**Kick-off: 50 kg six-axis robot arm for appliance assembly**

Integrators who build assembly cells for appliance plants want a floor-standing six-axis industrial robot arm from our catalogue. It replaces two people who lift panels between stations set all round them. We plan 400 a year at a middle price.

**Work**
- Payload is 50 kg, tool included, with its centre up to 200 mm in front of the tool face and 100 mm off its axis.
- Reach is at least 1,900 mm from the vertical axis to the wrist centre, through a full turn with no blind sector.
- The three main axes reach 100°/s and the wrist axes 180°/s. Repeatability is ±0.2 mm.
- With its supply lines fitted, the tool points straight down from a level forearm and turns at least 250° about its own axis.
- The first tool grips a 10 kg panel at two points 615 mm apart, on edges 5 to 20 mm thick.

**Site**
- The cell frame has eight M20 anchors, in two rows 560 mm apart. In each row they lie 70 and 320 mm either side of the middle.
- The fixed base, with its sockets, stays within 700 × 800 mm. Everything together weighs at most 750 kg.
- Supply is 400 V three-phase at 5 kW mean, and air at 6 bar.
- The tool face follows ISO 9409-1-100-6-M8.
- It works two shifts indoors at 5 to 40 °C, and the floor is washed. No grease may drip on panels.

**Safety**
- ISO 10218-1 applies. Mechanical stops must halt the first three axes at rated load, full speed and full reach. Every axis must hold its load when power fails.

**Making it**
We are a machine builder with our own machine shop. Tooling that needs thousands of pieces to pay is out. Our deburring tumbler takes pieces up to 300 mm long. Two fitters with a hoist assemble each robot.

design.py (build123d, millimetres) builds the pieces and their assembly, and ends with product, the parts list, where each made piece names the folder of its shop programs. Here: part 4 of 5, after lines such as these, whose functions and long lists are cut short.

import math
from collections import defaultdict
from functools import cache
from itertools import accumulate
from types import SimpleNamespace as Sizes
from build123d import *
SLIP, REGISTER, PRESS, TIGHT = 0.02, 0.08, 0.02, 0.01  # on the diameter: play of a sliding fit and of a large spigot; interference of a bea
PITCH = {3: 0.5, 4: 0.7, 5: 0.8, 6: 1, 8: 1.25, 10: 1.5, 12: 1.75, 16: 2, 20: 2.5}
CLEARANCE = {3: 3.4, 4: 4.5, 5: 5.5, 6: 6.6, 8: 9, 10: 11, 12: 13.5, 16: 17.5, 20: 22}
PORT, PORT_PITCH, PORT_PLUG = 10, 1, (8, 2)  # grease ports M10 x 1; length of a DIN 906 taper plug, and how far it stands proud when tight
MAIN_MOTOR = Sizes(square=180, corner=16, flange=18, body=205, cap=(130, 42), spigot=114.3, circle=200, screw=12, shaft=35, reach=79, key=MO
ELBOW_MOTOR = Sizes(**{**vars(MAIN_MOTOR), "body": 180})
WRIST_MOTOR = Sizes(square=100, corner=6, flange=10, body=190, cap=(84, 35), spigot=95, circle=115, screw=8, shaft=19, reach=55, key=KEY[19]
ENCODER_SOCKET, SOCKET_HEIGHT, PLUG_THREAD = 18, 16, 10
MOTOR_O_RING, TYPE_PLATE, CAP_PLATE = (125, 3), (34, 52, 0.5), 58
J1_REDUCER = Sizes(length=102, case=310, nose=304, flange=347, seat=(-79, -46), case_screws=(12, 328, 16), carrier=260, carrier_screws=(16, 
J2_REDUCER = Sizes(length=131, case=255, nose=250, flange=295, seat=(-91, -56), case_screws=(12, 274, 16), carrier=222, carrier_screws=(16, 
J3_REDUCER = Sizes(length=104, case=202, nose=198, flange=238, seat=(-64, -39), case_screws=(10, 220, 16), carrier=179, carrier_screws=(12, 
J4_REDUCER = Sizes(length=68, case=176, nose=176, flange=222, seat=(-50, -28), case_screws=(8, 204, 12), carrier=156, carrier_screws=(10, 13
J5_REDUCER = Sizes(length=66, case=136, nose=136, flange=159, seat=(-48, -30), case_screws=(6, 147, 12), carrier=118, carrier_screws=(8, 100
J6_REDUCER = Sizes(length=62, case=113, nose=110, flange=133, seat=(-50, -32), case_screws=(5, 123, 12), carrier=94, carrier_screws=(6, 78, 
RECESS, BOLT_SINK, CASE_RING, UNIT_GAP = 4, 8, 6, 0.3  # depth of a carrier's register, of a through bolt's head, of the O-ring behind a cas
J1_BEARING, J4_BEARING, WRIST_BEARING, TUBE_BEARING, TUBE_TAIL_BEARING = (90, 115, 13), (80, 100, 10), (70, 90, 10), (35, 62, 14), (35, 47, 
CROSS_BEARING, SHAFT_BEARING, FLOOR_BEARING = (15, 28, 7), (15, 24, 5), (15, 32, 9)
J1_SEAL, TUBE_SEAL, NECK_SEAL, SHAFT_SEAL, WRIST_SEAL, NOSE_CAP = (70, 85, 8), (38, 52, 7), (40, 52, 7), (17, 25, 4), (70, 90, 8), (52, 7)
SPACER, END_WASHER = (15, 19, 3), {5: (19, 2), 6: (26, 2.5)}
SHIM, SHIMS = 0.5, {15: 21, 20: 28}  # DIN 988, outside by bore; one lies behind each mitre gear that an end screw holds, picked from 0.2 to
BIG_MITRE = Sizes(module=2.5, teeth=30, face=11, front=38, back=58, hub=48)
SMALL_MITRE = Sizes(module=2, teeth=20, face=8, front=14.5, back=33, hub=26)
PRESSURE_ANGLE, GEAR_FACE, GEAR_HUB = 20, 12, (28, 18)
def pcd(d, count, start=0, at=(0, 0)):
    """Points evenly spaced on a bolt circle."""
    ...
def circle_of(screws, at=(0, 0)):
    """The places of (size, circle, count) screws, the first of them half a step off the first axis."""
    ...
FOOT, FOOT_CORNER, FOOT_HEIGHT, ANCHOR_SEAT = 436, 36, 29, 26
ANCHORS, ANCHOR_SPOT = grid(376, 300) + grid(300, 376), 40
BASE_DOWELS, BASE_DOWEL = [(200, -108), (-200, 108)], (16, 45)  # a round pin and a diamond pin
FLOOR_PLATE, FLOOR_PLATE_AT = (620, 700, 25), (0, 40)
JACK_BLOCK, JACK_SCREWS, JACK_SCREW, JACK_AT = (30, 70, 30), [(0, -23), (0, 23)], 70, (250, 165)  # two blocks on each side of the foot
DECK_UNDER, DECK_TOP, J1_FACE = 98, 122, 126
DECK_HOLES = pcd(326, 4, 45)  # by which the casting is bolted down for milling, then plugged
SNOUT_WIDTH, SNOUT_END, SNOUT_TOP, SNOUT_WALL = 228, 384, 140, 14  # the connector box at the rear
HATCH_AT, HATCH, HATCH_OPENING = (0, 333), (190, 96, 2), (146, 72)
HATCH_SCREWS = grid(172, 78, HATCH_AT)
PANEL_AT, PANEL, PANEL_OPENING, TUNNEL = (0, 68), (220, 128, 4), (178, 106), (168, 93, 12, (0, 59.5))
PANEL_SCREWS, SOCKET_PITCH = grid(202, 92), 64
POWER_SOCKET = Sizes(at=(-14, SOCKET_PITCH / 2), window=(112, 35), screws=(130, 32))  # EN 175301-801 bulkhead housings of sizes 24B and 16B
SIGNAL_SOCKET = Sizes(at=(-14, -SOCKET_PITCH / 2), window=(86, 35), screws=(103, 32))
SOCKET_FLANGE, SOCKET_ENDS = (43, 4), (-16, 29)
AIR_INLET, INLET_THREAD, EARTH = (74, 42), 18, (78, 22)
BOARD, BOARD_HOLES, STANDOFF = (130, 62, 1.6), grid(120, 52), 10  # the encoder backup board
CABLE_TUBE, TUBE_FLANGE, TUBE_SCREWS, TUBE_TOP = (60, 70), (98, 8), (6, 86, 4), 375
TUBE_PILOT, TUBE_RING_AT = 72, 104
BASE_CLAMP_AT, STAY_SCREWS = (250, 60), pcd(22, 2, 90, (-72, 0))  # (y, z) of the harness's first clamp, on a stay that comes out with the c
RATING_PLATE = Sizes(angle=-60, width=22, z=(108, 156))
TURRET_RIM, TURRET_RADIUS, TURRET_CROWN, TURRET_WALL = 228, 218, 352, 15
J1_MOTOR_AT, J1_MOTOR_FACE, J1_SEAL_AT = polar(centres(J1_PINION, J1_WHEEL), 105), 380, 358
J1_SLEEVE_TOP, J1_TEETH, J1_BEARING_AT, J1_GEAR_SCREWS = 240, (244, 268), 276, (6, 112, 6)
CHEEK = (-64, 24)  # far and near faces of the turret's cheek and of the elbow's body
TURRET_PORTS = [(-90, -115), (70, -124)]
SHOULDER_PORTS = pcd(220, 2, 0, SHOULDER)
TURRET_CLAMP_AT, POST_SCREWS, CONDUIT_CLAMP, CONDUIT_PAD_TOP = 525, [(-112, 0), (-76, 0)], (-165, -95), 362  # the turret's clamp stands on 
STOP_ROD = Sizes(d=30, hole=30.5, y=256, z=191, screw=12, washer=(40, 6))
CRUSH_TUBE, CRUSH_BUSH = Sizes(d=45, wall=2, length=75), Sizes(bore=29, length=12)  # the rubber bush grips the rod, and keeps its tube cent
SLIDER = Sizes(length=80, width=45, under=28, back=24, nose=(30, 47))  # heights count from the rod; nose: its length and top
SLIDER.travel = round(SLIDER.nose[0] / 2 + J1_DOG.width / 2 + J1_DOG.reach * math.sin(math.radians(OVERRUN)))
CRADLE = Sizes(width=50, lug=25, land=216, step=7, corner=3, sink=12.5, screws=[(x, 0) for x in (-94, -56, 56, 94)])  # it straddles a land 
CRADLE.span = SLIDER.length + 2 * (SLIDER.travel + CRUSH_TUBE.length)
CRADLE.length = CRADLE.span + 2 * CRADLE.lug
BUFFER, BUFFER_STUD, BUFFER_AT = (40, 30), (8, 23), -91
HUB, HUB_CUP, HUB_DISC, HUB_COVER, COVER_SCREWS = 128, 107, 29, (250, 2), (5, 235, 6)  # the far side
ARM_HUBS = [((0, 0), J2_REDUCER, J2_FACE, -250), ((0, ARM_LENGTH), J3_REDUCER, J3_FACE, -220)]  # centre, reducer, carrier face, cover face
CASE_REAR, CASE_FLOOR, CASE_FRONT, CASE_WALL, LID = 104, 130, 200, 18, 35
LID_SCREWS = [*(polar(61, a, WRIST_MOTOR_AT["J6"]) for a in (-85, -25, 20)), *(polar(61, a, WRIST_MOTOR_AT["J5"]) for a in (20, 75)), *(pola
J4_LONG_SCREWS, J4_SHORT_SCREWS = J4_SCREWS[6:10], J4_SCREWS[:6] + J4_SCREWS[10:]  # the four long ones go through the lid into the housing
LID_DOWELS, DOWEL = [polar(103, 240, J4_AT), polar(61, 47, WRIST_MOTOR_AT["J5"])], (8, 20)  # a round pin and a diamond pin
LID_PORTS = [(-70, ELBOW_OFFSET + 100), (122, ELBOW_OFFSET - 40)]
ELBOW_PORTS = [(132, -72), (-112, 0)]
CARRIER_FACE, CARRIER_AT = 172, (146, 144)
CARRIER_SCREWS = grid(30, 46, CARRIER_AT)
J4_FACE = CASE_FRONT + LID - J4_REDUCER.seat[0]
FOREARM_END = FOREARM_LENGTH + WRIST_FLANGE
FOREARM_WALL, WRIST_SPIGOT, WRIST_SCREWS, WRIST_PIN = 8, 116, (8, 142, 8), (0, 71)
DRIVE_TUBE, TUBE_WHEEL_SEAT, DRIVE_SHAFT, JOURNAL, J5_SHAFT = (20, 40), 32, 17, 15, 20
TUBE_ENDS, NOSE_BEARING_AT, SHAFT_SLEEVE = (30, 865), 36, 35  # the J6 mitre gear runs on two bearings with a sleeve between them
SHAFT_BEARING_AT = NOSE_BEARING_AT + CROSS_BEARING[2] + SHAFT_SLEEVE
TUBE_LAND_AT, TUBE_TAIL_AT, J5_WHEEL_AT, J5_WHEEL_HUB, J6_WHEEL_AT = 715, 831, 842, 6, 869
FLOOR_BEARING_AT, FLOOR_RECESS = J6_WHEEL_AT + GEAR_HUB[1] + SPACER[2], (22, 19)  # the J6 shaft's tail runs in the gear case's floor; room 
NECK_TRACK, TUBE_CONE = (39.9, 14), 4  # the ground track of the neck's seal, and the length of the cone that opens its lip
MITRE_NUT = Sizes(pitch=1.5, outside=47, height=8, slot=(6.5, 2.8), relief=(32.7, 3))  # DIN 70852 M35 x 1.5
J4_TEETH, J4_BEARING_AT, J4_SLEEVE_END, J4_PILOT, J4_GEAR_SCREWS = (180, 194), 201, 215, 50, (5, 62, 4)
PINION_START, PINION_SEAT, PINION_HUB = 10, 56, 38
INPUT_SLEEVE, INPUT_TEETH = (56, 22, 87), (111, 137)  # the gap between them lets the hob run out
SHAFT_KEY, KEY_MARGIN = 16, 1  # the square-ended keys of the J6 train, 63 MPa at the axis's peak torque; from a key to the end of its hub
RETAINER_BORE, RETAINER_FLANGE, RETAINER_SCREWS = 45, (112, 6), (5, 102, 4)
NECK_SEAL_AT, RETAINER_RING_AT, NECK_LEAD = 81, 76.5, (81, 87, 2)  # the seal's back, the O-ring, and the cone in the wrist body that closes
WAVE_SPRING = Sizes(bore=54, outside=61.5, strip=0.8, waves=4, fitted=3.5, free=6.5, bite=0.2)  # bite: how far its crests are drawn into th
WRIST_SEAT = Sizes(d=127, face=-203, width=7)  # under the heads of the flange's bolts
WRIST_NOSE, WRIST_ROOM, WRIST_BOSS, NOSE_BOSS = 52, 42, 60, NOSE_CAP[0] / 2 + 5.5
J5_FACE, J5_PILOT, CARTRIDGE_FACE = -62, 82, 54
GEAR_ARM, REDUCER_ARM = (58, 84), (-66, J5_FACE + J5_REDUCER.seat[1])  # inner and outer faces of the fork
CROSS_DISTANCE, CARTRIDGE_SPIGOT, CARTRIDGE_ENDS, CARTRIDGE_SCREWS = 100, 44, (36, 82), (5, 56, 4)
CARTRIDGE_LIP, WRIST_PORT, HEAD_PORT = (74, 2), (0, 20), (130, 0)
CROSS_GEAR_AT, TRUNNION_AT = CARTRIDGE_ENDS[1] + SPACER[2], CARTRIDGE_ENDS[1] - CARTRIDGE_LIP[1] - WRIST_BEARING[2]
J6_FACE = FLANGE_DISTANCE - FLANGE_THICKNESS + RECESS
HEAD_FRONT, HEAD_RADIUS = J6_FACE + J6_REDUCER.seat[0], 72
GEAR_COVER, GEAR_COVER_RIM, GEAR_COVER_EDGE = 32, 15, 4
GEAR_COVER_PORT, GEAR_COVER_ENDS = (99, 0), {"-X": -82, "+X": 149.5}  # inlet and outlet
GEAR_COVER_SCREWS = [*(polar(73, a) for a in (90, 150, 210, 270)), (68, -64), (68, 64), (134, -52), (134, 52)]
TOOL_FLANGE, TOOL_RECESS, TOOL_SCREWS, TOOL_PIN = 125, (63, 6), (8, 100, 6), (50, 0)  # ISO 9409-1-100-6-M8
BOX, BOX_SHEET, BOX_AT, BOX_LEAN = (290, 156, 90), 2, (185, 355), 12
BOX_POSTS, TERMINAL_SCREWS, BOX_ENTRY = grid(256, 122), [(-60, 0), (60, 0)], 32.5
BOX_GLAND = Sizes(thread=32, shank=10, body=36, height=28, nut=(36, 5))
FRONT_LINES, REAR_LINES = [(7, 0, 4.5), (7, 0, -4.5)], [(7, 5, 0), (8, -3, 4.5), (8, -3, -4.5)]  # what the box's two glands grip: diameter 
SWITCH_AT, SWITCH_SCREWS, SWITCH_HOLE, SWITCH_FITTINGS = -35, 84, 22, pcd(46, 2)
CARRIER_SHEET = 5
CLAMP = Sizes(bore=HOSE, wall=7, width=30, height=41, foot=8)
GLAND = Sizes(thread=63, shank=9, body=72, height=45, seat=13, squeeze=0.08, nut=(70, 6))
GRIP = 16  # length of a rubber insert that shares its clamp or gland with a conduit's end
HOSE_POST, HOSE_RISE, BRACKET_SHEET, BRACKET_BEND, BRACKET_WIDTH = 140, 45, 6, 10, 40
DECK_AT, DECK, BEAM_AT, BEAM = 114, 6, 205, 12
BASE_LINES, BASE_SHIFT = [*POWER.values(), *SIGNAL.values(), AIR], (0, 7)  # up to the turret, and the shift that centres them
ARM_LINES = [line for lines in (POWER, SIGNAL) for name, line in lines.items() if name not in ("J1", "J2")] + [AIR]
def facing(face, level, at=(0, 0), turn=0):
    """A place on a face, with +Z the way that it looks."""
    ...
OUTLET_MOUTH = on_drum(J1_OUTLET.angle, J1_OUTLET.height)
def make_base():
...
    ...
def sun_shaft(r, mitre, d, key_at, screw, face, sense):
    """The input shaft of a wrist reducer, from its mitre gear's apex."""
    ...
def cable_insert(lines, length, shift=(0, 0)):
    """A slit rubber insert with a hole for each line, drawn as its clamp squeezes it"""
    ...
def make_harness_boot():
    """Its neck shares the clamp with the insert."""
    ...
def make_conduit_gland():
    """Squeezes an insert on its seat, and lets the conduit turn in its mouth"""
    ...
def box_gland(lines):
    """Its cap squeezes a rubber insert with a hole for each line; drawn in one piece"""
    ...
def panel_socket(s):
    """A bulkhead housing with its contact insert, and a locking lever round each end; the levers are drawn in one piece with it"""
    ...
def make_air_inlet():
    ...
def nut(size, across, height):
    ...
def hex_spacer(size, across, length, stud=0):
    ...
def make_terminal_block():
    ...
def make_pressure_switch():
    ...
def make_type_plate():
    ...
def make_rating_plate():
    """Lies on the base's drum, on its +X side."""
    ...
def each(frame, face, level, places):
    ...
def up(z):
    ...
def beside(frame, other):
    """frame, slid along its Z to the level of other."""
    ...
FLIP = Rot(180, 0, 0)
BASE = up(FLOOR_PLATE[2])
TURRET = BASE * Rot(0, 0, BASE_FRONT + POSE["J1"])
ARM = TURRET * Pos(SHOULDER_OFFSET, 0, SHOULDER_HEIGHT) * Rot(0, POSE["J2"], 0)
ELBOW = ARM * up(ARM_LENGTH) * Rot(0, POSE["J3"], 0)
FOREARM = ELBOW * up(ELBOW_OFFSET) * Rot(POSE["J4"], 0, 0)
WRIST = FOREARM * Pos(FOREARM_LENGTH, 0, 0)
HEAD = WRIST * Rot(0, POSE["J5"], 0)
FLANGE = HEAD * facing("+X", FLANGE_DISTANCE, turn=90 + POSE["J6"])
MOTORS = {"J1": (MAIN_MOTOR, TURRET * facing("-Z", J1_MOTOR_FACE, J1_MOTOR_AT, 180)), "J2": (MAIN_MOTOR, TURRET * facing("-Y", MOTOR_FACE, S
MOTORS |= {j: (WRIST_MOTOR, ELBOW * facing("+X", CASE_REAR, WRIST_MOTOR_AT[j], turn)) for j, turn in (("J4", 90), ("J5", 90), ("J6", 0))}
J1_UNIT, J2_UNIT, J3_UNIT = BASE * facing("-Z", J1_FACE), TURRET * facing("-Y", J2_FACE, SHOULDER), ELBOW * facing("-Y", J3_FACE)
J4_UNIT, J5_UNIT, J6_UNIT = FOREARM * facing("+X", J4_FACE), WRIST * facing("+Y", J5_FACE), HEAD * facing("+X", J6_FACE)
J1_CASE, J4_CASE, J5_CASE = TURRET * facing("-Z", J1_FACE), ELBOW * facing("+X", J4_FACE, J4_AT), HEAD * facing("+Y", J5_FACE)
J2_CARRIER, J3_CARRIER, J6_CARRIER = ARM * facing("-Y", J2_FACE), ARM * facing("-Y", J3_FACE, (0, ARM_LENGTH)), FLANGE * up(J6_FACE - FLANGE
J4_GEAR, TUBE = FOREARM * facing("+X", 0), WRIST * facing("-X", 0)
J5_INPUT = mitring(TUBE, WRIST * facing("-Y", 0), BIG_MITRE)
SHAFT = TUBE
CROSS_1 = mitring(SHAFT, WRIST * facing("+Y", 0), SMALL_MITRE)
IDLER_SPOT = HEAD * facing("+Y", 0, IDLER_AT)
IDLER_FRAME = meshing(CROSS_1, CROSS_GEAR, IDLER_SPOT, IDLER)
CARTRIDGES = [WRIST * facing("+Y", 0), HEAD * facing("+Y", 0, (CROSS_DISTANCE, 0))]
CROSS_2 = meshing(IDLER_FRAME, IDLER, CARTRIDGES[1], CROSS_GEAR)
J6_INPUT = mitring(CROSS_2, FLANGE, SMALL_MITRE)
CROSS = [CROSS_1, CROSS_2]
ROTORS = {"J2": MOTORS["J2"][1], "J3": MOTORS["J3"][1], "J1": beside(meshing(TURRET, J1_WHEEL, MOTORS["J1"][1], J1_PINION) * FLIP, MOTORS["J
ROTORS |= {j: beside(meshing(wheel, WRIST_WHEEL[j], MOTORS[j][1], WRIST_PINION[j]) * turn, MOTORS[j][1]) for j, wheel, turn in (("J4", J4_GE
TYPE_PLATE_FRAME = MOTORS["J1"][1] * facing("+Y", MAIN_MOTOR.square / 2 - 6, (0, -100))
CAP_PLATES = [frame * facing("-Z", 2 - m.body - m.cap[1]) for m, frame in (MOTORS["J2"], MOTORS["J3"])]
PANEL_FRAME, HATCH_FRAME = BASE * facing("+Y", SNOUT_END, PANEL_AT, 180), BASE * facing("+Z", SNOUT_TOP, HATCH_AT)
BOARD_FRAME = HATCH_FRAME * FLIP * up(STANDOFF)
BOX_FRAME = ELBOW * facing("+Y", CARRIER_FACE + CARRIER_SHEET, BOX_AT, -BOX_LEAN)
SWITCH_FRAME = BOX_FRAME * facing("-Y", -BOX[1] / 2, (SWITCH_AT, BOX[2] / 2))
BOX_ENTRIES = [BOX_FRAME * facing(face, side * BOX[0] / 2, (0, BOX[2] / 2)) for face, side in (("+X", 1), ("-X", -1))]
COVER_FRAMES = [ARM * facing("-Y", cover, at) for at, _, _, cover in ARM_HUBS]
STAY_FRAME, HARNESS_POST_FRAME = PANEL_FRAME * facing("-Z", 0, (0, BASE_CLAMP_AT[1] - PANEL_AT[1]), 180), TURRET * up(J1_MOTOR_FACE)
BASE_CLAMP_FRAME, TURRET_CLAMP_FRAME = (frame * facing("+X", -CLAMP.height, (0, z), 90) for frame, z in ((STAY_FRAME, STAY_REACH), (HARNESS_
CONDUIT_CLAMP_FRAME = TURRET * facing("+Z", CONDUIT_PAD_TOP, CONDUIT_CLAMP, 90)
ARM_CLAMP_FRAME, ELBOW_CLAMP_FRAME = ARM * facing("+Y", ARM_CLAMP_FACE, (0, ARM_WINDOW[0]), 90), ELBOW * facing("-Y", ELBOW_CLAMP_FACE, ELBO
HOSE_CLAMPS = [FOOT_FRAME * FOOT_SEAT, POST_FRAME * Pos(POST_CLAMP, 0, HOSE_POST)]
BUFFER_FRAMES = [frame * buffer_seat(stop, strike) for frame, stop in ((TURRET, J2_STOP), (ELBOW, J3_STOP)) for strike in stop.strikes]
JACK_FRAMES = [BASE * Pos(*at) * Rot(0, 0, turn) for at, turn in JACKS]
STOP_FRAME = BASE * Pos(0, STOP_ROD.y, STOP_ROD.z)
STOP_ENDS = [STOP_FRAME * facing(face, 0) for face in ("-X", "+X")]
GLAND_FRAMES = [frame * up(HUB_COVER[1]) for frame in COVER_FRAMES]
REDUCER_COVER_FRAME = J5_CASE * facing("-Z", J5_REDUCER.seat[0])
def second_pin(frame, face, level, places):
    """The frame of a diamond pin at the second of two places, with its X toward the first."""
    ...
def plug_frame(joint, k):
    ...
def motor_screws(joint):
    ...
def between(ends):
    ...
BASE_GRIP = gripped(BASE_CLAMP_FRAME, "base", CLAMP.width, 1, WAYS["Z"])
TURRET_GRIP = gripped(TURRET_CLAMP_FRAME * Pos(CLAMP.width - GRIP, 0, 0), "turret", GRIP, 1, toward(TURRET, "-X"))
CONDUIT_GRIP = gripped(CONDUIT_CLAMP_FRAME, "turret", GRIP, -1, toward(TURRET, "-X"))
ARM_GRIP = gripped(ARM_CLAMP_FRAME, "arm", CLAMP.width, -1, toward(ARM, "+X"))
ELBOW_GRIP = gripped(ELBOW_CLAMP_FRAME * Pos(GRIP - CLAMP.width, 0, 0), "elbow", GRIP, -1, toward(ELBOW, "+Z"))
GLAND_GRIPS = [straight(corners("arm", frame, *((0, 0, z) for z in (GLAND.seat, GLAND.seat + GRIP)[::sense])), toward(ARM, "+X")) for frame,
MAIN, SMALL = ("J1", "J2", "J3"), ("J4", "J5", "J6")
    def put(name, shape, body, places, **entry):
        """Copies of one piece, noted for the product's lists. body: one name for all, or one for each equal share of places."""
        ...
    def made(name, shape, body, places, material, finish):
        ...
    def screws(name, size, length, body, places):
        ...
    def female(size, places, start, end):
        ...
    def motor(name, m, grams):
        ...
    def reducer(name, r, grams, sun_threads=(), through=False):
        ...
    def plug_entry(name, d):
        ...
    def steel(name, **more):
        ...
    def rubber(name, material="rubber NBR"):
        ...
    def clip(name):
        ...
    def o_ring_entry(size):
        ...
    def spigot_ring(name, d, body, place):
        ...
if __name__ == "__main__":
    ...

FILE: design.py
    def case_ring(joint, r, body, frame):
        return spigot_ring(f"{joint} case O-ring", r.case, body, frame * up(r.seat[0] - CASE_RING))

    def male(size, pitch, start, end):
        return [{"male": True, "d": size, "pitch": pitch, "from": [0, 0, start], "to": [0, 0, end]}]

    def nut_thread(size, pitch, height):
        return [male(size, pitch, 0, height)[0] | {"male": False}]

    def gland_entry(holes):
        return dict(bought=f"cable gland M32 x 1.5 with strain relief, insert {holes}", material="PA6", finish="grey plastic", threads=male(BOX_GLAND.thread, 1.5, 0, -BOX_GLAND.shank))

    def stud_spacer(name, size, length, stud):
        return steel(name, threads=female(size, [(0, 0)], length, length - 12) + male(size, PITCH[size], 0, -stud))

    BLUE, BLACK, GREY, WHITE = "#3840bc paint", "#2c3036 paint", "#9fb0bd paint", "#c9d3e3 paint"
    IRON, CAST, ALLOY = "ductile iron", "aluminium A356", "aluminium 6061-T6"
    GEAR_STEEL, SHAFT_STEEL, BRACKET_STEEL = "case-hardening steel 16MnCr5", "alloy steel 42CrMo4", "structural steel S355"
    M1 = motor("AC servo motor 4.5 kW 400 V, 28.4 N m rated, 71 N m peak, 3200 rpm, 24 V brake 44 N m, 17-bit absolute encoder, PTC thermal protector", MAIN_MOTOR, 27000)
    M3 = motor("AC servo motor 3 kW 400 V, 18.6 N m rated, 47 N m peak, 3000 rpm, 24 V brake 32 N m, 17-bit absolute encoder, PTC thermal protector", ELBOW_MOTOR, 20000)
    M4 = motor("AC servo motor 1.5 kW 400 V, 4.8 N m rated, 14.3 N m peak, 5000 rpm, 24 V brake 8 N m, 17-bit absolute encoder, PTC thermal protector", WRIST_MOTOR, 6000)
    J1_SUN_END, J4_SUN_END = J1_FACE - J1_SLEEVE_TOP, J4_SLEEVE_END - J4_FACE
    R1 = reducer("hollow cycloidal reducer size 200C, ratio 34.86, 1960 N m rated, with main bearings", J1_REDUCER, 52000, female(6, circle_of(J1_GEAR_SCREWS), J1_SUN_END, J1_SUN_END + 18))
    R2 = reducer("cycloidal reducer size 380N, ratio 139, 3724 N m rated, with main bearings", J2_REDUCER, 44000)
    R3 = reducer("cycloidal reducer size 160N, ratio 125, 1600 N m rated, with main bearings", J3_REDUCER, 22000)
    R4 = reducer("hollow cycloidal reducer size 50C, ratio 32.54, 490 N m rated, with main bearings for a tilting moment of 1764 N m", J4_REDUCER, 14600, female(5, circle_of(J4_GEAR_SCREWS), J4_SUN_END, J4_SUN_END + 15), True)
    R5 = reducer("cycloidal reducer size 42N, ratio 41, 412 N m rated, with main bearings and input shaft", J5_REDUCER, 6300, female(6, [(0, 0)], BIG_MITRE.front + 0.5, BIG_MITRE.front + 18), True)
    R6 = reducer("cycloidal reducer size 25N, ratio 41, 245 N m rated, with main bearings and input shaft", J6_REDUCER, 3800, female(5, [(0, 0)], SMALL_MITRE.front + 0.5, SMALL_MITRE.front + 15))
    GRIPPER_UNIT = dict(bought="parallel gripper, a pneumatic cylinder of bore 28 for each jaw, 6 bar, with jaw sensors", material="aluminium", finish="#eef0f4 paint")
    END_WASHERS = [("J6 shaft", SHAFT * up(SMALL_MITRE.front) * FLIP), ("J6 shaft", SHAFT * up(FLOOR_BEARING_AT + FLOOR_BEARING[2])), ("J6 input", J6_INPUT * up(SMALL_MITRE.front) * FLIP)]
    END_WASHERS += [(f"cross shaft {k + 1}", frame * end) for k, frame in enumerate(CROSS) for end in (up(SMALL_MITRE.front) * FLIP, up(CROSS_GEAR_AT + GEAR_HUB[1]))]
    BIG_WASHERS = [(f"{j} rotor", ROTORS[j] * up(PINION_SEAT)) for j in SMALL] + [("J5 input", J5_INPUT * up(BIG_MITRE.front) * FLIP)]
    SHAFT_KEYS = [("J6 shaft", SHAFT * up(MITRE_KEY_AT)), ("J6 shaft", SHAFT * up(J6_WHEEL_AT + KEY_MARGIN))]
    SHAFT_KEYS += [(f"cross shaft {k + 1}", frame * up(z)) for k, frame in enumerate(CROSS) for z in (MITRE_KEY_AT, CROSS_GEAR_AT + KEY_MARGIN)] + [("J6 input", J6_INPUT * up(MITRE_KEY_AT))]
    SMALL_MITRES = [("J6 shaft", SHAFT), ("cross shaft 1", CROSS_1), ("cross shaft 2", CROSS_2), ("J6 input", J6_INPUT)]
    SPACERS = [("J6 shaft", SHAFT * up(SMALL_MITRE.back)), ("J6 shaft", SHAFT * up(J6_WHEEL_AT - SPACER[2])), ("head", IDLER_SPOT * up(GEAR_ARM[1]))]
    SPACERS += [(f"cross shaft {k + 1}", frame * up(z)) for k, frame in enumerate(CROSS) for z in (SMALL_MITRE.back, CARTRIDGE_ENDS[1])] + [("J6 shaft", SHAFT * up(FLOOR_BEARING_AT - SPACER[2]))]
    CROSS_RINGS = [frame * up(z) for frame in CROSS for z in CROSS_BEARINGS] + [IDLER_SPOT * up(GEAR_ARM[1] + SPACER[2]), SHAFT * up(NOSE_BEARING_AT)]
    PORTS = [("base", BASE * OUTLET_MOUTH)] + [("turret", q) for q in each(TURRET, "+Z", TURRET_CROWN - 6, TURRET_PORTS) + each(TURRET, "+Y", CHEEK[1], SHOULDER_PORTS)]
    PORTS += [("arm", ARM * facing("-Y", face - HUB_DISC - 3, at)) for at, _, face, _ in ARM_HUBS]
    PORTS += [("elbow", q) for q in each(ELBOW, "+Y", CHEEK[1], ELBOW_PORTS) + each(ELBOW, "+X", CASE_FRONT + LID, LID_PORTS)]
    PORTS += [("forearm", WRIST * facing("+Z", WRIST_NOSE - 0.5, WRIST_PORT)), ("head", REDUCER_COVER_FRAME * up(REDUCER_COVER_DEPTH + 6))]
    PORTS += [("head", HEAD * facing(face, end, GEAR_COVER_PORT)) for face, end in GEAR_COVER_ENDS.items()]
    PORTS += [("head", HEAD * facing("+Z", HEAD_RADIUS - 3, HEAD_PORT)), ("flange", FLANGE * up(-TOOL_RECESS[1]))]
    PORTS += [("arm", ARM * hub_outlet(at, face)) for at, _, face, _ in ARM_HUBS] + [("forearm", FOREARM * FOREARM_OUTLET)] + [("base", q) for q in each(BASE, "+Z", DECK_TOP, DECK_HOLES)] + [("turret", TURRET * VENT_MOUTH)]
    DOWELS = [("elbow", ELBOW * facing("+X", CASE_FRONT - 11, LID_DOWELS[0])), ("forearm", FOREARM * facing("+X", FOREARM_END - 10, WRIST_PIN))]
    DOWELS += [("flange", q) for q in each(FLANGE, "+Z", -9, [TOOL_PIN]) + each(FLANGE, "+Z", BEAM_AT + BEAM - 10, GRIPPER_DOWELS[::2])]
    DIAMOND_PINS = [("elbow", second_pin(ELBOW, "-X", CASE_FRONT, LID_DOWELS))] + [("flange", second_pin(FLANGE, "+Z", BEAM_AT + BEAM, GRIPPER_DOWELS[k : k + 2])) for k in (0, 2)]
    MOTOR_BODIES, JACK_REACH = ["turret", "turret", "elbow"], FOOT / 2 - 0.3 - JACK_AT[0]
    CLAMP_BODIES = ["base", "turret", "turret", "arm", "elbow", "forearm", "forearm"]
    CLAMPS = [BASE_CLAMP_FRAME, TURRET_CLAMP_FRAME, CONDUIT_CLAMP_FRAME, ARM_CLAMP_FRAME, ELBOW_CLAMP_FRAME, *HOSE_CLAMPS]
    grips = lambda *ends: ([pair[0][0] for pair in ends], [between(pair) for pair in ends])
    split = lambda pairs, shift=0: ([body for body, _ in pairs], [place * up(shift) for _, place in pairs])
    sunk = lambda size: up(-0.3 * size[1])

    assembly = Compound(children=[
        *made("Base", make_base(), "base", BASE, IRON, BLUE),  # Base
        *made("Floor plate", make_floor_plate(), "base", Location(), "mild steel S235", "#cfd2c4 paint"),  # Floor plate
        *put("Base dowel", dowel(*BASE_DOWEL), "base", each(BASE, "+Z", 2 - FLOOR_PLATE[2], BASE_DOWELS[:1]), bought="ISO2338 16x45"),  # Base dowel
        *put("Base diamond pin", diamond_pin(BASE_DOWEL[0], 13), "base", second_pin(BASE, "+Z", 0, BASE_DOWELS), **steel("diamond locating pin DIN 6321 C 16 x 13, hardened and ground")),  # Base diamond pin
        *put("Anchor bolt", cap_screw(20, 50), "base", each(BASE, "+Z", ANCHOR_SEAT, ANCHORS), bought="ISO4762 M20x50", finish="zinc steel"),  # Anchor bolt
        *made("Jack block", make_jack_block(), "base", JACK_FRAMES, "mild steel S235", "blackened steel"),  # Jack block
        *screws("Jack block screw", 10, 50, "base", [q for f in JACK_FRAMES for q in each(f, "+Z", JACK_BLOCK[2], JACK_SCREWS)]),  # Jack block screw
        *put("Jack screw", hex_bolt(12, JACK_SCREW, 18, 7.5), "base", [f * facing("+X", JACK_REACH + JACK_SCREW, (0, JACK_BLOCK[2] / 2)) for f in JACK_FRAMES], bought=f"ISO4017 M12x{JACK_SCREW}", finish="blackened steel"),  # Jack screw
        *put("Jack nut", nut(12, 18, 10.8), "base", [f * facing("+X", JACK_BLOCK[0] / 2, (0, JACK_BLOCK[2] / 2)) for f in JACK_FRAMES], bought="ISO4032 M12"),  # Jack nut
        *made("Stop cradle", make_stop_cradle(), "base", STOP_FRAME, SHAFT_STEEL, "blackened steel"),  # Stop cradle
        *made("Stop slider", make_stop_slider(), "slider", STOP_FRAME, SHAFT_STEEL, "blackened steel"),  # Stop slider
        *made("Stop rod", make_stop_rod(), "base", STOP_ENDS[1], SHAFT_STEEL, "blackened steel"),  # Stop rod
        *made("Crush tube", make_crush_tube(), "base", [end * up(CRADLE.span / 2 - CRUSH_TUBE.length) for end in STOP_ENDS], "mild steel S235", "zinc steel"),  # Crush tube
        *put("Crush tube bush", sleeve(CRUSH_BUSH.bore, CRUSH_TUBE.d - 2 * CRUSH_TUBE.wall, CRUSH_BUSH.length), "base", [end * up(CRADLE.span / 2 - CRUSH_BUSH.length) for end in STOP_ENDS], **rubber("rubber bush 29 x 41 x 12")),  # Crush tube bush
        *put("Stop rod washer", sleeve(CLEARANCE[STOP_ROD.screw], *STOP_ROD.washer), "base", [end * up(CRADLE.length / 2) for end in STOP_ENDS], **steel("shaft end washer 13.5 x 40 x 6")),  # Stop rod washer
        *screws("Stop screw", STOP_ROD.screw, 30, "base", each(STOP_FRAME, "+Z", -SLIDER.under - CRADLE.sink, CRADLE.screws) + [end * up(CRADLE.length / 2 + STOP_ROD.washer[1]) for end in STOP_ENDS]),  # Stop screw
        *put("Rating plate", make_rating_plate(), "base", BASE * Rot(0, 0, RATING_PLATE.angle - RATING_PLATE.width / 2), bought="self-adhesive aluminium rating plate 78 x 48", material="aluminium", finish="aluminium"),  # Rating plate
        *made("Cable tube", make_cable_tube(), "base", BASE, "steel C45", "steel"),  # Cable tube
        *spigot_ring("Cable tube O-ring", TUBE_PILOT, "base", BASE * up(TUBE_RING_AT)),  # Cable tube O-ring
        *made("Tube liner", make_tube_liner(), "base", BASE, "acetal (POM)", "black plastic"),  # Tube liner
        *put("Harness boot", make_harness_boot(), "turret", TURRET, **rubber("rubber cable boot 52 x 76")),  # Harness boot
        *made("Harness stay", make_harness_stay(), "base", STAY_FRAME, BRACKET_STEEL, BLACK),  # Harness stay
        *screws("Stay screw with thread lock", 6, 12, "base", each(STAY_FRAME, "-Z", -PANEL[2], STAY_SCREWS)),  # Stay screw with thread lock
        *made("Harness post", make_harness_post(), "turret", HARNESS_POST_FRAME, BRACKET_STEEL, BLACK),  # Harness post
        *screws("Post screw with thread lock", 6, 16, "turret", each(HARNESS_POST_FRAME, "+Z", BRACKET_SHEET, POST_SCREWS)),  # Post screw with thread lock
        *screws("Cable tube screw", 6, 20, "base", each(BASE, "-Z", DECK_UNDER - TUBE_FLANGE[1], circle_of(TUBE_SCREWS))),  # Cable tube screw

        *made("Connector plate", make_connector_plate(), "base", PANEL_FRAME, "steel DC01", "zinc steel"),  # Connector plate
        *screws("Connector plate screw", 6, 12, "base", each(PANEL_FRAME, "+Z", PANEL[2], PANEL_SCREWS)),  # Connector plate screw
        *put("Power socket", panel_socket(POWER_SOCKET), "base", each(PANEL_FRAME, "+Z", PANEL[2], [POWER_SOCKET.at]), bought="heavy-duty bulkhead connector size 24B, coded, 18 contacts 690 V 40 A, 12 contacts 24 V 10 A and earth", material="aluminium", finish="#9aa0a6 paint", grams=420),  # Power socket
        *put("Signal socket", panel_socket(SIGNAL_SOCKET), "base", each(PANEL_FRAME, "+Z", PANEL[2], [SIGNAL_SOCKET.at]), bought="heavy-duty bulkhead connector size 16B, coded, 72 contacts 10 A and screen", material="aluminium", finish="#9aa0a6 paint", grams=300),  # Signal socket
        *screws("Socket screw", 4, 8, "base", each(PANEL_FRAME, "+Z", PANEL[2] + SOCKET_FLANGE[1], SOCKET_SCREWS)),  # Socket screw
        *put("Air inlet", make_air_inlet(), "base", each(PANEL_FRAME, "+Z", PANEL[2], [AIR_INLET]), bought="push-in bulkhead union M12 for 8 mm tube", material="brass", finish="chrome", threads=male(12, PITCH[12], 0, -INLET_THREAD)),  # Air inlet
        *put("Inlet nut", nut(12, 18, 10.8), "base", each(PANEL_FRAME, "-Z", 0, [AIR_INLET]), bought="ISO4032 M12"),  # Inlet nut
        *screws("Earth stud", 6, 12, "base", each(PANEL_FRAME, "+Z", PANEL[2], [EARTH])),  # Earth stud
        *put("Earth nut", nut(6, 10, 5.2), "base", PANEL_FRAME * Pos(*EARTH) * FLIP, bought="ISO4032 M6"),  # Earth nut
        *made("Battery hatch", make_battery_hatch(), "base", HATCH_FRAME, "steel DC01", BLUE),  # Battery hatch
        *screws("Hatch screw", 5, 10, "base", each(BASE, "+Z", SNOUT_TOP + HATCH[2], HATCH_SCREWS)),  # Hatch screw
        *put("Board spacer", hex_spacer(3, 5.5, STANDOFF), "base", each(HATCH_FRAME, "-Z", 0, BOARD_HOLES), bought="hexagon spacer M3 x 10", material="brass", finish="brass", threads=female(3, [(0, 0)], 0, STANDOFF)),  # Board spacer
        *made("Backup board", make_backup_board(), "base", BOARD_FRAME, "FR4", "green plastic"),  # Backup board
        *screws("Board screw", 3, 6, "base", each(HATCH_FRAME, "+Z", HATCH[2], BOARD_HOLES) + each(BOARD_FRAME, "+Z", BOARD[2], BOARD_HOLES)),  # Board screw
        *put("J1 reducer case", reducer_case(J1_REDUCER), "turret", J1_CASE, **R1[0]),  # J1 reducer case
        *put("J1 reducer carrier", reducer_carrier(J1_REDUCER), "base", J1_UNIT, **R1[1]),  # J1 reducer carrier
        *put("J1 reducer sun", sun_sleeve(J1_REDUCER, CABLE_TUBE[1] + 8, J1_SUN_END, J1_BEARING[0] + TIGHT + SLIP, J1_GEAR_SCREWS), "J1 gear", J1_CASE, **R1[2]),  # J1 reducer sun
        *case_ring("J1", J1_REDUCER, "turret", J1_CASE),  # J1 case O-ring
        *put("J1 O-ring", o_ring(J1_REDUCER.o_ring), "base", J1_UNIT * sunk(J1_REDUCER.o_ring), **o_ring_entry(J1_REDUCER.o_ring)),  # J1 O-ring
        *screws("J1 carrier bolt", 16, 55, "base", each(BASE, "-Z", DECK_UNDER, circle_of(J1_REDUCER.carrier_screws))),  # J1 carrier bolt
        *screws("J1 case bolt", 12, 50, "turret", each(J1_CASE, "+Z", J1_REDUCER.seat[1], circle_of(J1_REDUCER.case_screws))),  # J1 case bolt
        *made("J1 centre gear", make_j1_centre_gear(), "J1 gear", TURRET, GEAR_STEEL, "steel"),  # J1 centre gear
        *screws("J1 gear screw", 6, 35, "J1 gear", each(TURRET, "+Z", J1_TEETH[1] - 7, circle_of(J1_GEAR_SCREWS))),  # J1 gear screw
        *put("J1 bearing inner ring", inner_ring(J1_BEARING, True), "J1 gear", BASE * up(J1_BEARING_AT), **steel("ball bearing 61818, 90 x 115 x 13")),  # J1 bearing inner ring
        *put("J1 bearing outer ring", outer_ring(J1_BEARING, True), "turret", BASE * up(J1_BEARING_AT), **steel("ball bearing 61818, 90 x 115 x 13")),  # J1 bearing outer ring
        *made("Turret", make_turret(), "turret", TURRET, IRON, BLUE),  # Turret
        *put("Cable tube seal", lip_seal(J1_SEAL), "turret", BASE * up(J1_SEAL_AT + J1_SEAL[2]) * FLIP, **rubber("radial shaft seal 70 x 85 x 8")),  # Cable tube seal
        *put("Main motor", motor_case(MAIN_MOTOR), "turret", [MOTORS[j][1] for j in MAIN[:2]], **M1[0]),  # Main motor
        *put("Main motor rotor", motor_rotor(MAIN_MOTOR), ["J1 rotor", "J2 rotor"], [ROTORS[j] for j in MAIN[:2]], **M1[1]),  # Main motor rotor
        *put("Type plate", make_type_plate(), "turret", TYPE_PLATE_FRAME, bought="self-adhesive aluminium type plate 34 x 52", material="aluminium", finish="aluminium"),  # Type plate
        *put("Cap plate", sleeve(0, CAP_PLATE, TYPE_PLATE[2]), MOTOR_BODIES[1:], CAP_PLATES, bought="self-adhesive aluminium type plate, 58 round", material="aluminium", finish="aluminium"),  # Cap plate
        *put("Elbow motor", motor_case(ELBOW_MOTOR), "elbow", MOTORS["J3"][1], **M3[0]),  # Elbow motor
        *put("Elbow motor rotor", motor_rotor(ELBOW_MOTOR), "J3 rotor", ROTORS["J3"], **M3[1]),  # Elbow motor rotor
        *put("Motor O-ring", o_ring(MOTOR_O_RING), MOTOR_BODIES, [MOTORS[j][1] * sunk(MOTOR_O_RING) for j in MAIN], **o_ring_entry(MOTOR_O_RING)),  # Motor O-ring
        *screws("Main motor bolt", 12, 40, MOTOR_BODIES, [q for j in MAIN for q in motor_screws(j)]),  # Main motor bolt
        *made("J1 pinion", make_j1_pinion(), "J1 rotor", ROTORS["J1"], GEAR_STEEL, "steel"),  # J1 pinion
        *made("Input gear", make_input_gear(), ["J2 rotor", "J3 rotor"], [ROTORS[j] for j in MAIN[1:]], GEAR_STEEL, "steel"),  # Input gear
        *screws("Input gear bolt", 12, 80, [f"{j} rotor" for j in MAIN], [ROTORS[j] * up(INPUT_TEETH[1]) for j in MAIN]),  # Input gear bolt
        *put("J2 reducer case", reducer_case(J2_REDUCER), "turret", J2_UNIT, **R2[0]),  # J2 reducer case
        *put("J2 reducer carrier", reducer_carrier(J2_REDUCER), "arm", J2_CARRIER, **R2[1]),  # J2 reducer carrier
        *put("J2 reducer sun", sun_socket(J2_REDUCER), "J2 rotor", beside(ROTORS["J2"], J2_UNIT), **R2[2]),  # J2 reducer sun
        *case_ring("J2", J2_REDUCER, "turret", J2_UNIT),  # J2 case O-ring
        *put("J2 O-ring", o_ring(J2_REDUCER.o_ring), "arm", J2_CARRIER * sunk(J2_REDUCER.o_ring), **o_ring_entry(J2_REDUCER.o_ring)),  # J2 O-ring
        *screws("J2 case bolt", 12, 55, "turret", each(J2_UNIT, "+Z", J2_REDUCER.seat[1], circle_of(J2_REDUCER.case_screws))),  # J2 case bolt
        *screws("J2 carrier bolt", 16, 55, "arm", each(J2_CARRIER, "+Z", HUB_DISC, circle_of(J2_REDUCER.carrier_screws))),  # J2 carrier bolt
        *made("Lower arm", make_lower_arm(), "arm", ARM, IRON, BLUE),  # Lower arm
        *made("Hub cover", make_hub_cover(), "arm", COVER_FRAMES, "steel DC01", BLUE),  # Hub cover
        *screws("Hub cover screw", 5, 10, "arm", [q for c in COVER_FRAMES for q in each(c, "+Z", HUB_COVER[1], circle_of(COVER_SCREWS))]),  # Hub cover screw
        *put("Conduit gland", make_conduit_gland(), "arm", GLAND_FRAMES, bought="swivel conduit gland M63 x 1.5 for 52 mm conduit, with strain relief", material="PA6", finish="black plastic", threads=male(GLAND.thread, 1.5, 0, -GLAND.shank)),  # Conduit gland
        *put("Gland nut", nut(GLAND.thread, *GLAND.nut), "arm", [c * FLIP for c in COVER_FRAMES], bought="gland lock nut M63 x 1.5", material="brass", finish="chrome", threads=nut_thread(GLAND.thread, 1.5, GLAND.nut[1])),  # Gland nut
        *put("Base insert", cable_insert(BASE_LINES, CLAMP.width, BASE_SHIFT), *grips(BASE_GRIP), **rubber("slit cable insert 52 x 30, 14 holes")),  # Base insert
        *put("Turret insert", cable_insert(BASE_LINES, GRIP, BASE_SHIFT), *grips(TURRET_GRIP), **rubber("slit cable insert 52 x 16, 14 holes")),  # Turret insert
        *put("Arm insert", cable_insert(ARM_LINES, CLAMP.width), *grips(ARM_GRIP), **rubber("slit cable insert 52 x 30, 10 holes")),  # Arm insert
        *put("Conduit insert", cable_insert(ARM_LINES, GRIP), *grips(CONDUIT_GRIP, *GLAND_GRIPS, ELBOW_GRIP), **rubber("slit cable insert 52 x 16, 10 holes")),  # Conduit insert
        *put("Stop buffer", make_stop_buffer(), ["turret", "elbow"], BUFFER_FRAMES, **rubber("polyurethane stop buffer 40 x 30 on a steel plate with an M8 stud", "TPU"), threads=male(BUFFER_STUD[0], PITCH[BUFFER_STUD[0]], 0, -BUFFER_STUD[1])),  # Stop buffer
        *put("J3 reducer case", reducer_case(J3_REDUCER), "elbow", J3_UNIT, **R3[0]),  # J3 reducer case
        *put("J3 reducer carrier", reducer_carrier(J3_REDUCER), "arm", J3_CARRIER, **R3[1]),  # J3 reducer carrier
        *put("J3 reducer sun", sun_socket(J3_REDUCER), "J3 rotor", beside(ROTORS["J3"], J3_UNIT), **R3[2]),  # J3 reducer sun
        *case_ring("J3", J3_REDUCER, "elbow", J3_UNIT),  # J3 case O-ring
        *put("J3 O-ring", o_ring(J3_REDUCER.o_ring), "arm", J3_CARRIER * sunk(J3_REDUCER.o_ring), **o_ring_entry(J3_REDUCER.o_ring)),  # J3 O-ring
        *screws("J3 case bolt", 10, 45, "elbow", each(J3_UNIT, "+Z", J3_REDUCER.seat[1], circle_of(J3_REDUCER.case_screws))),  # J3 case bolt
        *screws("J3 carrier bolt", 12, 50, "arm", each(J3_CARRIER, "+Z", HUB_DISC, circle_of(J3_REDUCER.carrier_screws))),  # J3 carrier bolt
        *made("Elbow housing", make_elbow_housing(), "elbow", ELBOW, CAST, BLUE),  # Elbow housing
        *put("Grease plug", make_grease_plug(), *split(PORTS), bought="taper screw plug DIN 906 M10 x 1", material="steel", finish="zinc steel", threads=male(PORT, PORT_PITCH, PORT_PLUG[1], PORT_PLUG[1] - PORT_PLUG[0])),  # Grease plug
        *put("Wrist motor", motor_case(WRIST_MOTOR), "elbow", [MOTORS[j][1] for j in SMALL], **M4[0]),  # Wrist motor
        *put("Wrist motor rotor", motor_rotor(WRIST_MOTOR), [f"{j} rotor" for j in SMALL], [ROTORS[j] for j in SMALL], **M4[1]),  # Wrist motor rotor
        *screws("Wrist motor screw", 8, 25, "elbow", [q for j in SMALL for q in motor_screws(j)]),  # Wrist motor screw
        *put("Main power plug", plug(MAIN_MOTOR.socket), MOTOR_BODIES, [plug_frame(j, 0) for j in MAIN], **plug_entry("keyed motor plug M32, 6 poles, 630 V 46 A", MAIN_MOTOR.socket)),  # Main power plug
        *put("Wrist power plug", plug(WRIST_MOTOR.socket), "elbow", [plug_frame(j, 0) for j in SMALL], **plug_entry("keyed motor plug M24, 6 poles, 630 V 23 A", WRIST_MOTOR.socket)),  # Wrist power plug
        *put("Encoder plug", plug(ENCODER_SOCKET), ["turret", "elbow", "elbow"], [plug_frame(j, 1) for j in MAIN + SMALL], **plug_entry("keyed encoder plug M18, 10 poles", ENCODER_SOCKET)),  # Encoder plug
        *made("J4 pinion", make_j4_pinion(), "J4 rotor", ROTORS["J4"], GEAR_STEEL, "steel"),  # J4 pinion
        *made("J5 pinion", make_j5_pinion(), "J5 rotor", ROTORS["J5"], GEAR_STEEL, "steel"),  # J5 pinion
        *made("J6 pinion", make_j6_pinion(), "J6 rotor", ROTORS["J6"], GEAR_STEEL, "steel"),  # J6 pinion
        *put("Large end washer", sleeve(CLEARANCE[6], *END_WASHER[6]), *split(BIG_WASHERS), **steel("shaft end washer 6.6 x 26 x 2.5")),  # Large end washer
        *screws("Large end screw with thread lock", 6, 16, *split(BIG_WASHERS, END_WASHER[6][1])),  # Large end screw with thread lock
        *made("Gear case lid", make_gear_case_lid(), "elbow", ELBOW, ALLOY, BLUE),  # Gear case lid
        *screws("Lid screw", 8, 50, "elbow", each(ELBOW, "+X", CASE_FRONT + LID, LID_SCREWS)),  # Lid screw
        *put("Dowel", dowel(*DOWEL), *split(DOWELS), bought="ISO2338 8x20"),  # Dowel
        *put("Diamond pin", diamond_pin(DOWEL[0], 10), *split(DIAMOND_PINS), **steel("diamond locating pin DIN 6321 C 8 x 10, hardened and ground")),  # Diamond pin
        *put("J4 reducer case", reducer_case(J4_REDUCER), "elbow", J4_CASE, **R4[0] | {"finish": BLUE}),  # J4 reducer case
        *put("J4 reducer carrier", reducer_carrier(J4_REDUCER, True), "forearm", J4_UNIT, **R4[1]),  # J4 reducer carrier
        *put("J4 reducer sun", sun_sleeve(J4_REDUCER, TUBE_SEAL[0] + 3, J4_SUN_END, J4_PILOT + SLIP, J4_GEAR_SCREWS), "J4 gear", J4_GEAR * up(J4_FACE), **R4[2]),  # J4 reducer sun
        *case_ring("J4", J4_REDUCER, "elbow", J4_CASE),  # J4 case O-ring
        *put("J4 O-ring", o_ring(J4_REDUCER.o_ring), "forearm", J4_UNIT * sunk(J4_REDUCER.o_ring), **o_ring_entry(J4_REDUCER.o_ring)),  # J4 O-ring
        *screws("J4 case screw", 8, 40, "elbow", each(ELBOW, "+X", J4_FACE + J4_REDUCER.seat[1], J4_SHORT_SCREWS)),  # J4 case screw
        *screws("J4 long screw", 8, 75, "elbow", each(ELBOW, "+X", J4_FACE + J4_REDUCER.seat[1], J4_LONG_SCREWS)),  # J4 long screw
        *screws("J4 carrier bolt", 10, 80, "forearm", each(J4_UNIT, "-Z", BOLT_SINK - J4_REDUCER.length, circle_of(J4_REDUCER.carrier_screws))),  # J4 carrier bolt
        *made("J4 centre gear", make_j4_centre_gear(), "J4 gear", J4_GEAR, GEAR_STEEL, "steel"),  # J4 centre gear
        *put("J4 bearing inner ring", inner_ring(J4_BEARING, True), "J4 gear", J4_GEAR * up(J4_BEARING_AT), **steel("ball bearing 61816, 80 x 100 x 10")),  # J4 bearing inner ring
        *put("J4 bearing outer ring", outer_ring(J4_BEARING, True), "elbow", J4_GEAR * up(J4_BEARING_AT), **steel("ball bearing 61816, 80 x 100 x 10")),  # J4 bearing outer ring
        *put("J4 snap ring", circlip(J4_BEARING[0]), "J4 gear", J4_GEAR * up(J4_BEARING_AT + J4_BEARING[2]), **clip("snap ring SW 80, for a shaft")),  # J4 snap ring
        *screws("J4 gear screw", 5, 40, "J4 gear", each(J4_GEAR, "-Z", J4_TEETH[0] + 6, circle_of(J4_GEAR_SCREWS))),  # J4 gear screw
        *made("Forearm", make_forearm(), "forearm", FOREARM, CAST, BLUE),  # Forearm
        *put("Forearm band", make_forearm_band(), "forearm", FOREARM, **rubber("self-adhesive rubber tape 43 x 2, against the rub of the tool's leads")),  # Forearm band
        *put("Drive tube seal", lip_seal(TUBE_SEAL), "forearm", J4_UNIT * up(TUBE_SEAL[2]) * FLIP, **rubber("radial shaft seal 38 x 52 x 7")),  # Drive tube seal
        *made("Wrist body", make_wrist_body(), "forearm", WRIST, CAST, BLACK),  # Wrist body
        *screws("Wrist bolt", 8, 30, "forearm", each(WRIST, "+X", WRIST_SEAT.face, circle_of(WRIST_SCREWS))),  # Wrist bolt
        *put("Nose cap", make_nose_cap(), "forearm", WRIST * facing("+X", WRIST_NOSE), **rubber("sealing end cap 52 x 7")),  # Nose cap
        *made("Drive tube", make_drive_tube(), "J5 tube", TUBE, SHAFT_STEEL, "steel"),  # Drive tube
        *put("Tube bearing inner ring", inner_ring(TUBE_BEARING), "J5 tube", TUBE * up(BIG_MITRE.back), **steel("ball bearing 6007-2RS, 35 x 62 x 14")),  # Tube bearing inner ring
        *put("Tube bearing outer ring", outer_ring(TUBE_BEARING), "forearm", TUBE * up(BIG_MITRE.back), **steel("ball bearing 6007-2RS, 35 x 62 x 14")),  # Tube bearing outer ring
        *made("Bearing retainer", make_bearing_retainer(), "forearm", TUBE, ALLOY, "aluminium"),  # Bearing retainer
        *screws("Retainer screw", 5, 16, "forearm", each(TUBE, "+Z", RETAINER_FACE + RETAINER_FLANGE[1], circle_of(RETAINER_SCREWS))),  # Retainer screw
        *made("Mesh shim", make_mesh_shim(), "forearm", [TUBE * up(-WRIST_REAR) * Rot(0, 0, turn) for turn in (0, 180)], "steel DC01", "steel"),  # Mesh shim
        *put("Wave spring", make_wave_spring(), "forearm", TUBE * up(SPRING_SEAT), **clip(f"nested wave spring for a 62 bore, free height {WAVE_SPRING.free}, 500 N at {WAVE_SPRING.fitted}")),  # Wave spring
        *put("Neck seal", lip_seal((NECK_TRACK[0], *NECK_SEAL[1:])), "forearm", TUBE * up(NECK_SEAL_AT) * FLIP, **rubber("radial shaft seal 40 x 52 x 7")),  # Neck seal
        *spigot_ring("Retainer O-ring", TUBE_BEARING[1], "forearm", TUBE * up(RETAINER_RING_AT)),  # Retainer O-ring
        *put("Tail bearing inner ring", inner_ring(TUBE_TAIL_BEARING, True), "J5 tube", TUBE * up(TUBE_TAIL_AT), **steel("ball bearing 61807, 35 x 47 x 7")),  # Tail bearing inner ring
        *put("Tail bearing outer ring", outer_ring(TUBE_TAIL_BEARING, True), "J4 gear", TUBE * up(TUBE_TAIL_AT), **steel("ball bearing 61807, 35 x 47 x 7")),  # Tail bearing outer ring
        *put("Tube mitre gear", mitre_gear(BIG_MITRE, TUBE_BEARING[0], 0), "J5 tube", TUBE, **steel("ground stock mitre gear, module 2.5, 30 teeth, hardened teeth, supplied rebored to 35 with keyway")),  # Tube mitre gear
        *put("Mitre key", parallel_key(*TUBE_KEYS[0]), "J5 tube", TUBE * up(TUBE_KEYS[0][1]), **steel("parallel key DIN 6885 A 6 x 6 x 12")),  # Mitre key
        *put("Wheel key", parallel_key(*TUBE_KEYS[1]), "J5 tube", TUBE * up(TUBE_KEYS[1][1]), **steel("parallel key DIN 6885 A 6 x 6 x 14")),  # Wheel key
        *put("Mitre nut with thread lock", make_mitre_nut(), "J5 tube", TUBE * up(BIG_MITRE.front) * FLIP, **steel("slotted ring nut DIN 70852 M35 x 1.5", threads=nut_thread(TUBE_BEARING[0], MITRE_NUT.pitch, MITRE_NUT.height))),  # Mitre nut with thread lock
        *put("Wheel circlip", circlip(TUBE_WHEEL_SEAT), "J5 tube", TUBE * up(WHEEL_CLIP_AT), **clip("circlip DIN 471 32 x 1.5")),  # Wheel circlip
        *made("J5 wheel", make_j5_wheel(), "J5 tube", TUBE * up(J5_WHEEL_AT), GEAR_STEEL, "steel"),  # J5 wheel
        *made("Drive shaft", make_drive_shaft(), "J6 shaft", SHAFT, SHAFT_STEEL, "steel"),  # Drive shaft
        *put("Shaft bearing inner ring", inner_ring(SHAFT_BEARING), "J6 shaft", SHAFT * up(SHAFT_BEARING_AT), bought="BEARING 6802"),  # Shaft bearing inner ring
        *put("Shaft bearing outer ring", outer_ring(SHAFT_BEARING), "J5 tube", SHAFT * up(SHAFT_BEARING_AT), bought="BEARING 6802"),  # Shaft bearing outer ring
        *put("Spacer sleeve", sleeve(*SPACER[:2], SHAFT_SLEEVE), "J6 shaft", SHAFT * up(SHAFT_BEARING_AT - SHAFT_SLEEVE), **steel("ground spacer sleeve 15 x 19 x 35")),  # Spacer sleeve
        *put("Drive shaft seal", lip_seal(SHAFT_SEAL), "J5 tube", TUBE * up(TUBE_ENDS[1] - SHAFT_SEAL[2]), **rubber("radial shaft seal 17 x 25 x 4")),  # Drive shaft seal
        *put("Floor bearing inner ring", inner_ring(FLOOR_BEARING, True), "J6 shaft", SHAFT * up(FLOOR_BEARING_AT), **steel("ball bearing 6002, 15 x 32 x 9")),  # Floor bearing inner ring
        *put("Floor bearing outer ring", outer_ring(FLOOR_BEARING, True), "elbow", SHAFT * up(FLOOR_BEARING_AT), **steel("ball bearing 6002, 15 x 32 x 9")),  # Floor bearing outer ring
        *made("J6 wheel", make_j6_wheel(), "J6 shaft", SHAFT * up(J6_WHEEL_AT + GEAR_HUB[1]) * FLIP, GEAR_STEEL, "steel"),  # J6 wheel
        *put("Small mitre gear", mitre_gear(SMALL_MITRE, JOURNAL), *split(SMALL_MITRES), **steel("ground stock mitre gear, module 2, 20 teeth, bore 15 with keyway, hardened")),  # Small mitre gear
        *put("Mitre shim", shim(JOURNAL), *split(SMALL_MITRES, SMALL_MITRE.back - SHIM), **steel("shim ring DIN 988 15 x 21 x 0.5")),  # Mitre shim
        *put("Shaft key", parallel_key(JOURNAL, 0, SHAFT_KEY, True), *split(SHAFT_KEYS), **steel("parallel key DIN 6885 B 5 x 5 x 16")),  # Shaft key
        *put("Spacer ring", sleeve(*SPACER), *split(SPACERS), **steel("ground spacer ring 15 x 19 x 3")),  # Spacer ring
        *put("End washer", sleeve(CLEARANCE[5], *END_WASHER[5]), *split(END_WASHERS), **steel("shaft end washer 5.5 x 19 x 2")),  # End washer
        *screws("End screw with thread lock", 5, 12, *split(END_WASHERS, END_WASHER[5][1])),  # End screw with thread lock
        *made("Tilting housing", make_tilting_housing(), "head", HEAD, CAST, BLACK),  # Tilting housing
        *put("J5 reducer case", reducer_case(J5_REDUCER), "head", J5_CASE, **R5[0]),  # J5 reducer case
        *put("J5 reducer carrier", reducer_carrier(J5_REDUCER, True), "forearm", J5_UNIT, **R5[1]),  # J5 reducer carrier

        *put("J5 reducer sun", sun_shaft(J5_REDUCER, BIG_MITRE, J5_SHAFT, REDUCER_KEY[1], 6, -J5_FACE, -1), "J5 input", J5_INPUT, **R5[2]),  # J5 reducer sun
        *case_ring("J5", J5_REDUCER, "head", J5_CASE),  # J5 case O-ring
        *put("J5 O-ring", o_ring(J5_REDUCER.o_ring), "forearm", J5_UNIT * sunk(J5_REDUCER.o_ring), **o_ring_entry(J5_REDUCER.o_ring)),  # J5 O-ring
        *put("Reducer mitre gear", mitre_gear(BIG_MITRE, J5_SHAFT), "J5 input", J5_INPUT, **steel("ground stock mitre gear, module 2.5, 30 teeth, bore 20 with keyway, hardened")),  # Reducer mitre gear
        *put("Reducer shim", shim(J5_SHAFT), "J5 input", J5_INPUT * up(BIG_MITRE.back - SHIM), **steel("shim ring DIN 988 20 x 28 x 0.5")),  # Reducer shim
        *put("Reducer key", parallel_key(*REDUCER_KEY), "J5 input", J5_INPUT * up(REDUCER_KEY[1]), **steel("parallel key DIN 6885 A 6 x 6 x 16")),  # Reducer key
        *screws("J5 carrier bolt", 8, 70, "forearm", each(J5_UNIT, "-Z", BOLT_SINK - J5_REDUCER.length, circle_of(J5_REDUCER.carrier_screws))),  # J5 carrier bolt
        *made("Reducer cover", make_reducer_cover(), "head", REDUCER_COVER_FRAME, ALLOY, BLACK),  # Reducer cover
        *screws("J5 case screw", 6, 50, "head", each(J5_CASE, "-Z", -J5_REDUCER.length - 2, circle_of(J5_REDUCER.case_screws))),  # J5 case screw
        *made("Cartridge", make_cartridge(), ["forearm", "head"], CARTRIDGES, "steel C45", "steel"),  # Cartridge
        *screws("Cartridge screw", 5, 30, ["forearm", "head"], [q for c in CARTRIDGES for q in each(c, "+Z", CARTRIDGE_ENDS[1] - 6, circle_of(CARTRIDGE_SCREWS))]),  # Cartridge screw
        *put("Trunnion seal", lip_seal((WRIST_SEAL[0] - SLIP, *WRIST_SEAL[1:])), "head", CARTRIDGES[0] * up(TRUNNION_AT - WRIST_SEAL[2]), **rubber("radial shaft seal 70 x 90 x 8")),  # Trunnion seal
        *put("Trunnion bearing inner ring", inner_ring(WRIST_BEARING, True), "forearm", CARTRIDGES[0] * up(TRUNNION_AT), **steel("ball bearing 61814, 70 x 90 x 10")),  # Trunnion bearing inner ring
        *put("Trunnion bearing outer ring", outer_ring(WRIST_BEARING, True), "head", CARTRIDGES[0] * up(TRUNNION_AT), **steel("ball bearing 61814, 70 x 90 x 10")),  # Trunnion bearing outer ring
        *made("Cross shaft", make_cross_shaft(), ["cross shaft 1", "cross shaft 2"], CROSS, SHAFT_STEEL, "steel"),  # Cross shaft
        *put("Cross bearing inner ring", inner_ring(CROSS_BEARING), ["cross shaft 1"] * 2 + ["cross shaft 2"] * 2 + ["head", "J6 shaft"], CROSS_RINGS, bought="BEARING 6902"),  # Cross bearing inner ring
        *put("Cross bearing outer ring", outer_ring(CROSS_BEARING), ["forearm"] * 2 + ["head"] * 2 + ["idler", "J5 tube"], CROSS_RINGS, bought="BEARING 6902"),  # Cross bearing outer ring
        *made("Cross gear", make_cross_gear(), ["cross shaft 1", "cross shaft 2"], [c * up(CROSS_GEAR_AT) for c in CROSS], GEAR_STEEL, "steel"),  # Cross gear
        *made("Idler gear", make_idler_gear(), "idler", IDLER_FRAME * up(CROSS_GEAR_AT), GEAR_STEEL, "steel"),  # Idler gear
        *made("Idler pin", make_idler_pin(), "head", IDLER_SPOT * up(GEAR_ARM[1]), "steel C45", "steel"),  # Idler pin
        *screws("Idler screw", 6, 30, "head", IDLER_SPOT * up(GEAR_ARM[1] + IDLER_PIN_TOP + IDLER_HEAD)),  # Idler screw
        *made("Gear cover", make_gear_cover(), "head", HEAD, ALLOY, BLACK),  # Gear cover
        *screws("Gear cover screw", 5, 35, "head", each(HEAD, "+Y", GEAR_ARM[1] + GEAR_COVER - 9, GEAR_COVER_SCREWS)),  # Gear cover screw
        *put("J6 reducer case", reducer_case(J6_REDUCER), "head", J6_UNIT, **R6[0]),  # J6 reducer case
        *put("J6 reducer carrier", reducer_carrier(J6_REDUCER), "flange", J6_CARRIER, **R6[1]),  # J6 reducer carrier
        *put("J6 reducer sun", sun_shaft(J6_REDUCER, SMALL_MITRE, JOURNAL, MITRE_KEY_AT, 5, J6_FACE - CROSS_DISTANCE, 1), "J6 input", J6_INPUT, **R6[2]),  # J6 reducer sun
        *case_ring("J6", J6_REDUCER, "head", J6_UNIT),  # J6 case O-ring
        *put("J6 O-ring", o_ring(J6_REDUCER.o_ring), "flange", J6_CARRIER * sunk(J6_REDUCER.o_ring), **o_ring_entry(J6_REDUCER.o_ring)),  # J6 O-ring
        *screws("J6 case screw", 5, 30, "head", each(J6_UNIT, "+Z", J6_REDUCER.seat[1], circle_of(J6_REDUCER.case_screws))),  # J6 case screw
        *made("Tool flange", make_tool_flange(), "flange", FLANGE, SHAFT_STEEL, "blackened steel"),  # Tool flange
        *screws("Flange screw", 6, 16, "flange", each(FLANGE, "+Z", -7, circle_of(J6_REDUCER.carrier_screws))),  # Flange screw
        *made("Box carrier", make_box_carrier(), "elbow", ELBOW * facing("-Y", CARRIER_FACE + CARRIER_SHEET), "aluminium 5052-H32", WHITE),  # Box carrier
        *screws("Carrier screw", 8, 20, "elbow", each(ELBOW, "+Y", CARRIER_FACE + CARRIER_SHEET, CARRIER_SCREWS)),  # Carrier screw
        *made("Junction box", make_junction_box(), "elbow", BOX_FRAME, "steel DC01", GREY),  # Junction box
        *put("Box spacer", hex_spacer(5, 8, BOX[2] - BOX_SHEET, 7), "elbow", each(BOX_FRAME, "+Z", BOX_SHEET, BOX_POSTS), **stud_spacer("hexagon spacer M5 x 88, male and female", 5, BOX[2] - BOX_SHEET, 7)),  # Box spacer
        *put("Terminal block", make_terminal_block(), "elbow", BOX_FRAME * up(BOX_SHEET), bought="terminal block on a rail, 8 ways of three tiers, 24 V 10 A", material="PA6", finish="grey plastic"),  # Terminal block
        *made("Box lid", make_box_lid(), "elbow", BOX_FRAME * up(BOX[2]), "steel DC01", GREY),  # Box lid
        *screws("Box screw", 5, 10, "elbow", each(BOX_FRAME, "+Z", BOX_SHEET + 3, TERMINAL_SCREWS) + each(BOX_FRAME, "+Z", BOX[2] + BOX_SHEET, BOX_POSTS)),  # Box screw
        *put("Front cable gland", box_gland(FRONT_LINES), "elbow", BOX_ENTRIES[0], **gland_entry("2 x 7")),  # Front cable gland
        *put("Rear cable gland", box_gland(REAR_LINES), "elbow", BOX_ENTRIES[1], **gland_entry("1 x 7 and 2 x 8")),  # Rear cable gland
        *put("Box gland nut", nut(BOX_GLAND.thread, *BOX_GLAND.nut), "elbow", [entry * up(-BOX_SHEET) * FLIP for entry in BOX_ENTRIES], bought="gland lock nut M32 x 1.5", material="brass", finish="chrome", threads=nut_thread(BOX_GLAND.thread, 1.5, BOX_GLAND.nut[1])),  # Box gland nut
        *put("Pressure switch", make_pressure_switch(), "elbow", SWITCH_FRAME, bought="digital pressure switch 10 bar, 24 V", material="ABS", finish="#9fb6d2 plastic"),  # Pressure switch
        *screws("Switch screw", 4, 12, "elbow", each(SWITCH_FRAME, "+Z", 3, pcd(SWITCH_SCREWS, 2))),  # Switch screw
        *put("Switch nut", nut(4, 7, 5), "elbow", each(SWITCH_FRAME, "-Z", -BOX_SHEET, pcd(SWITCH_SCREWS, 2)), bought="ISO10511 M4"),  # Switch nut
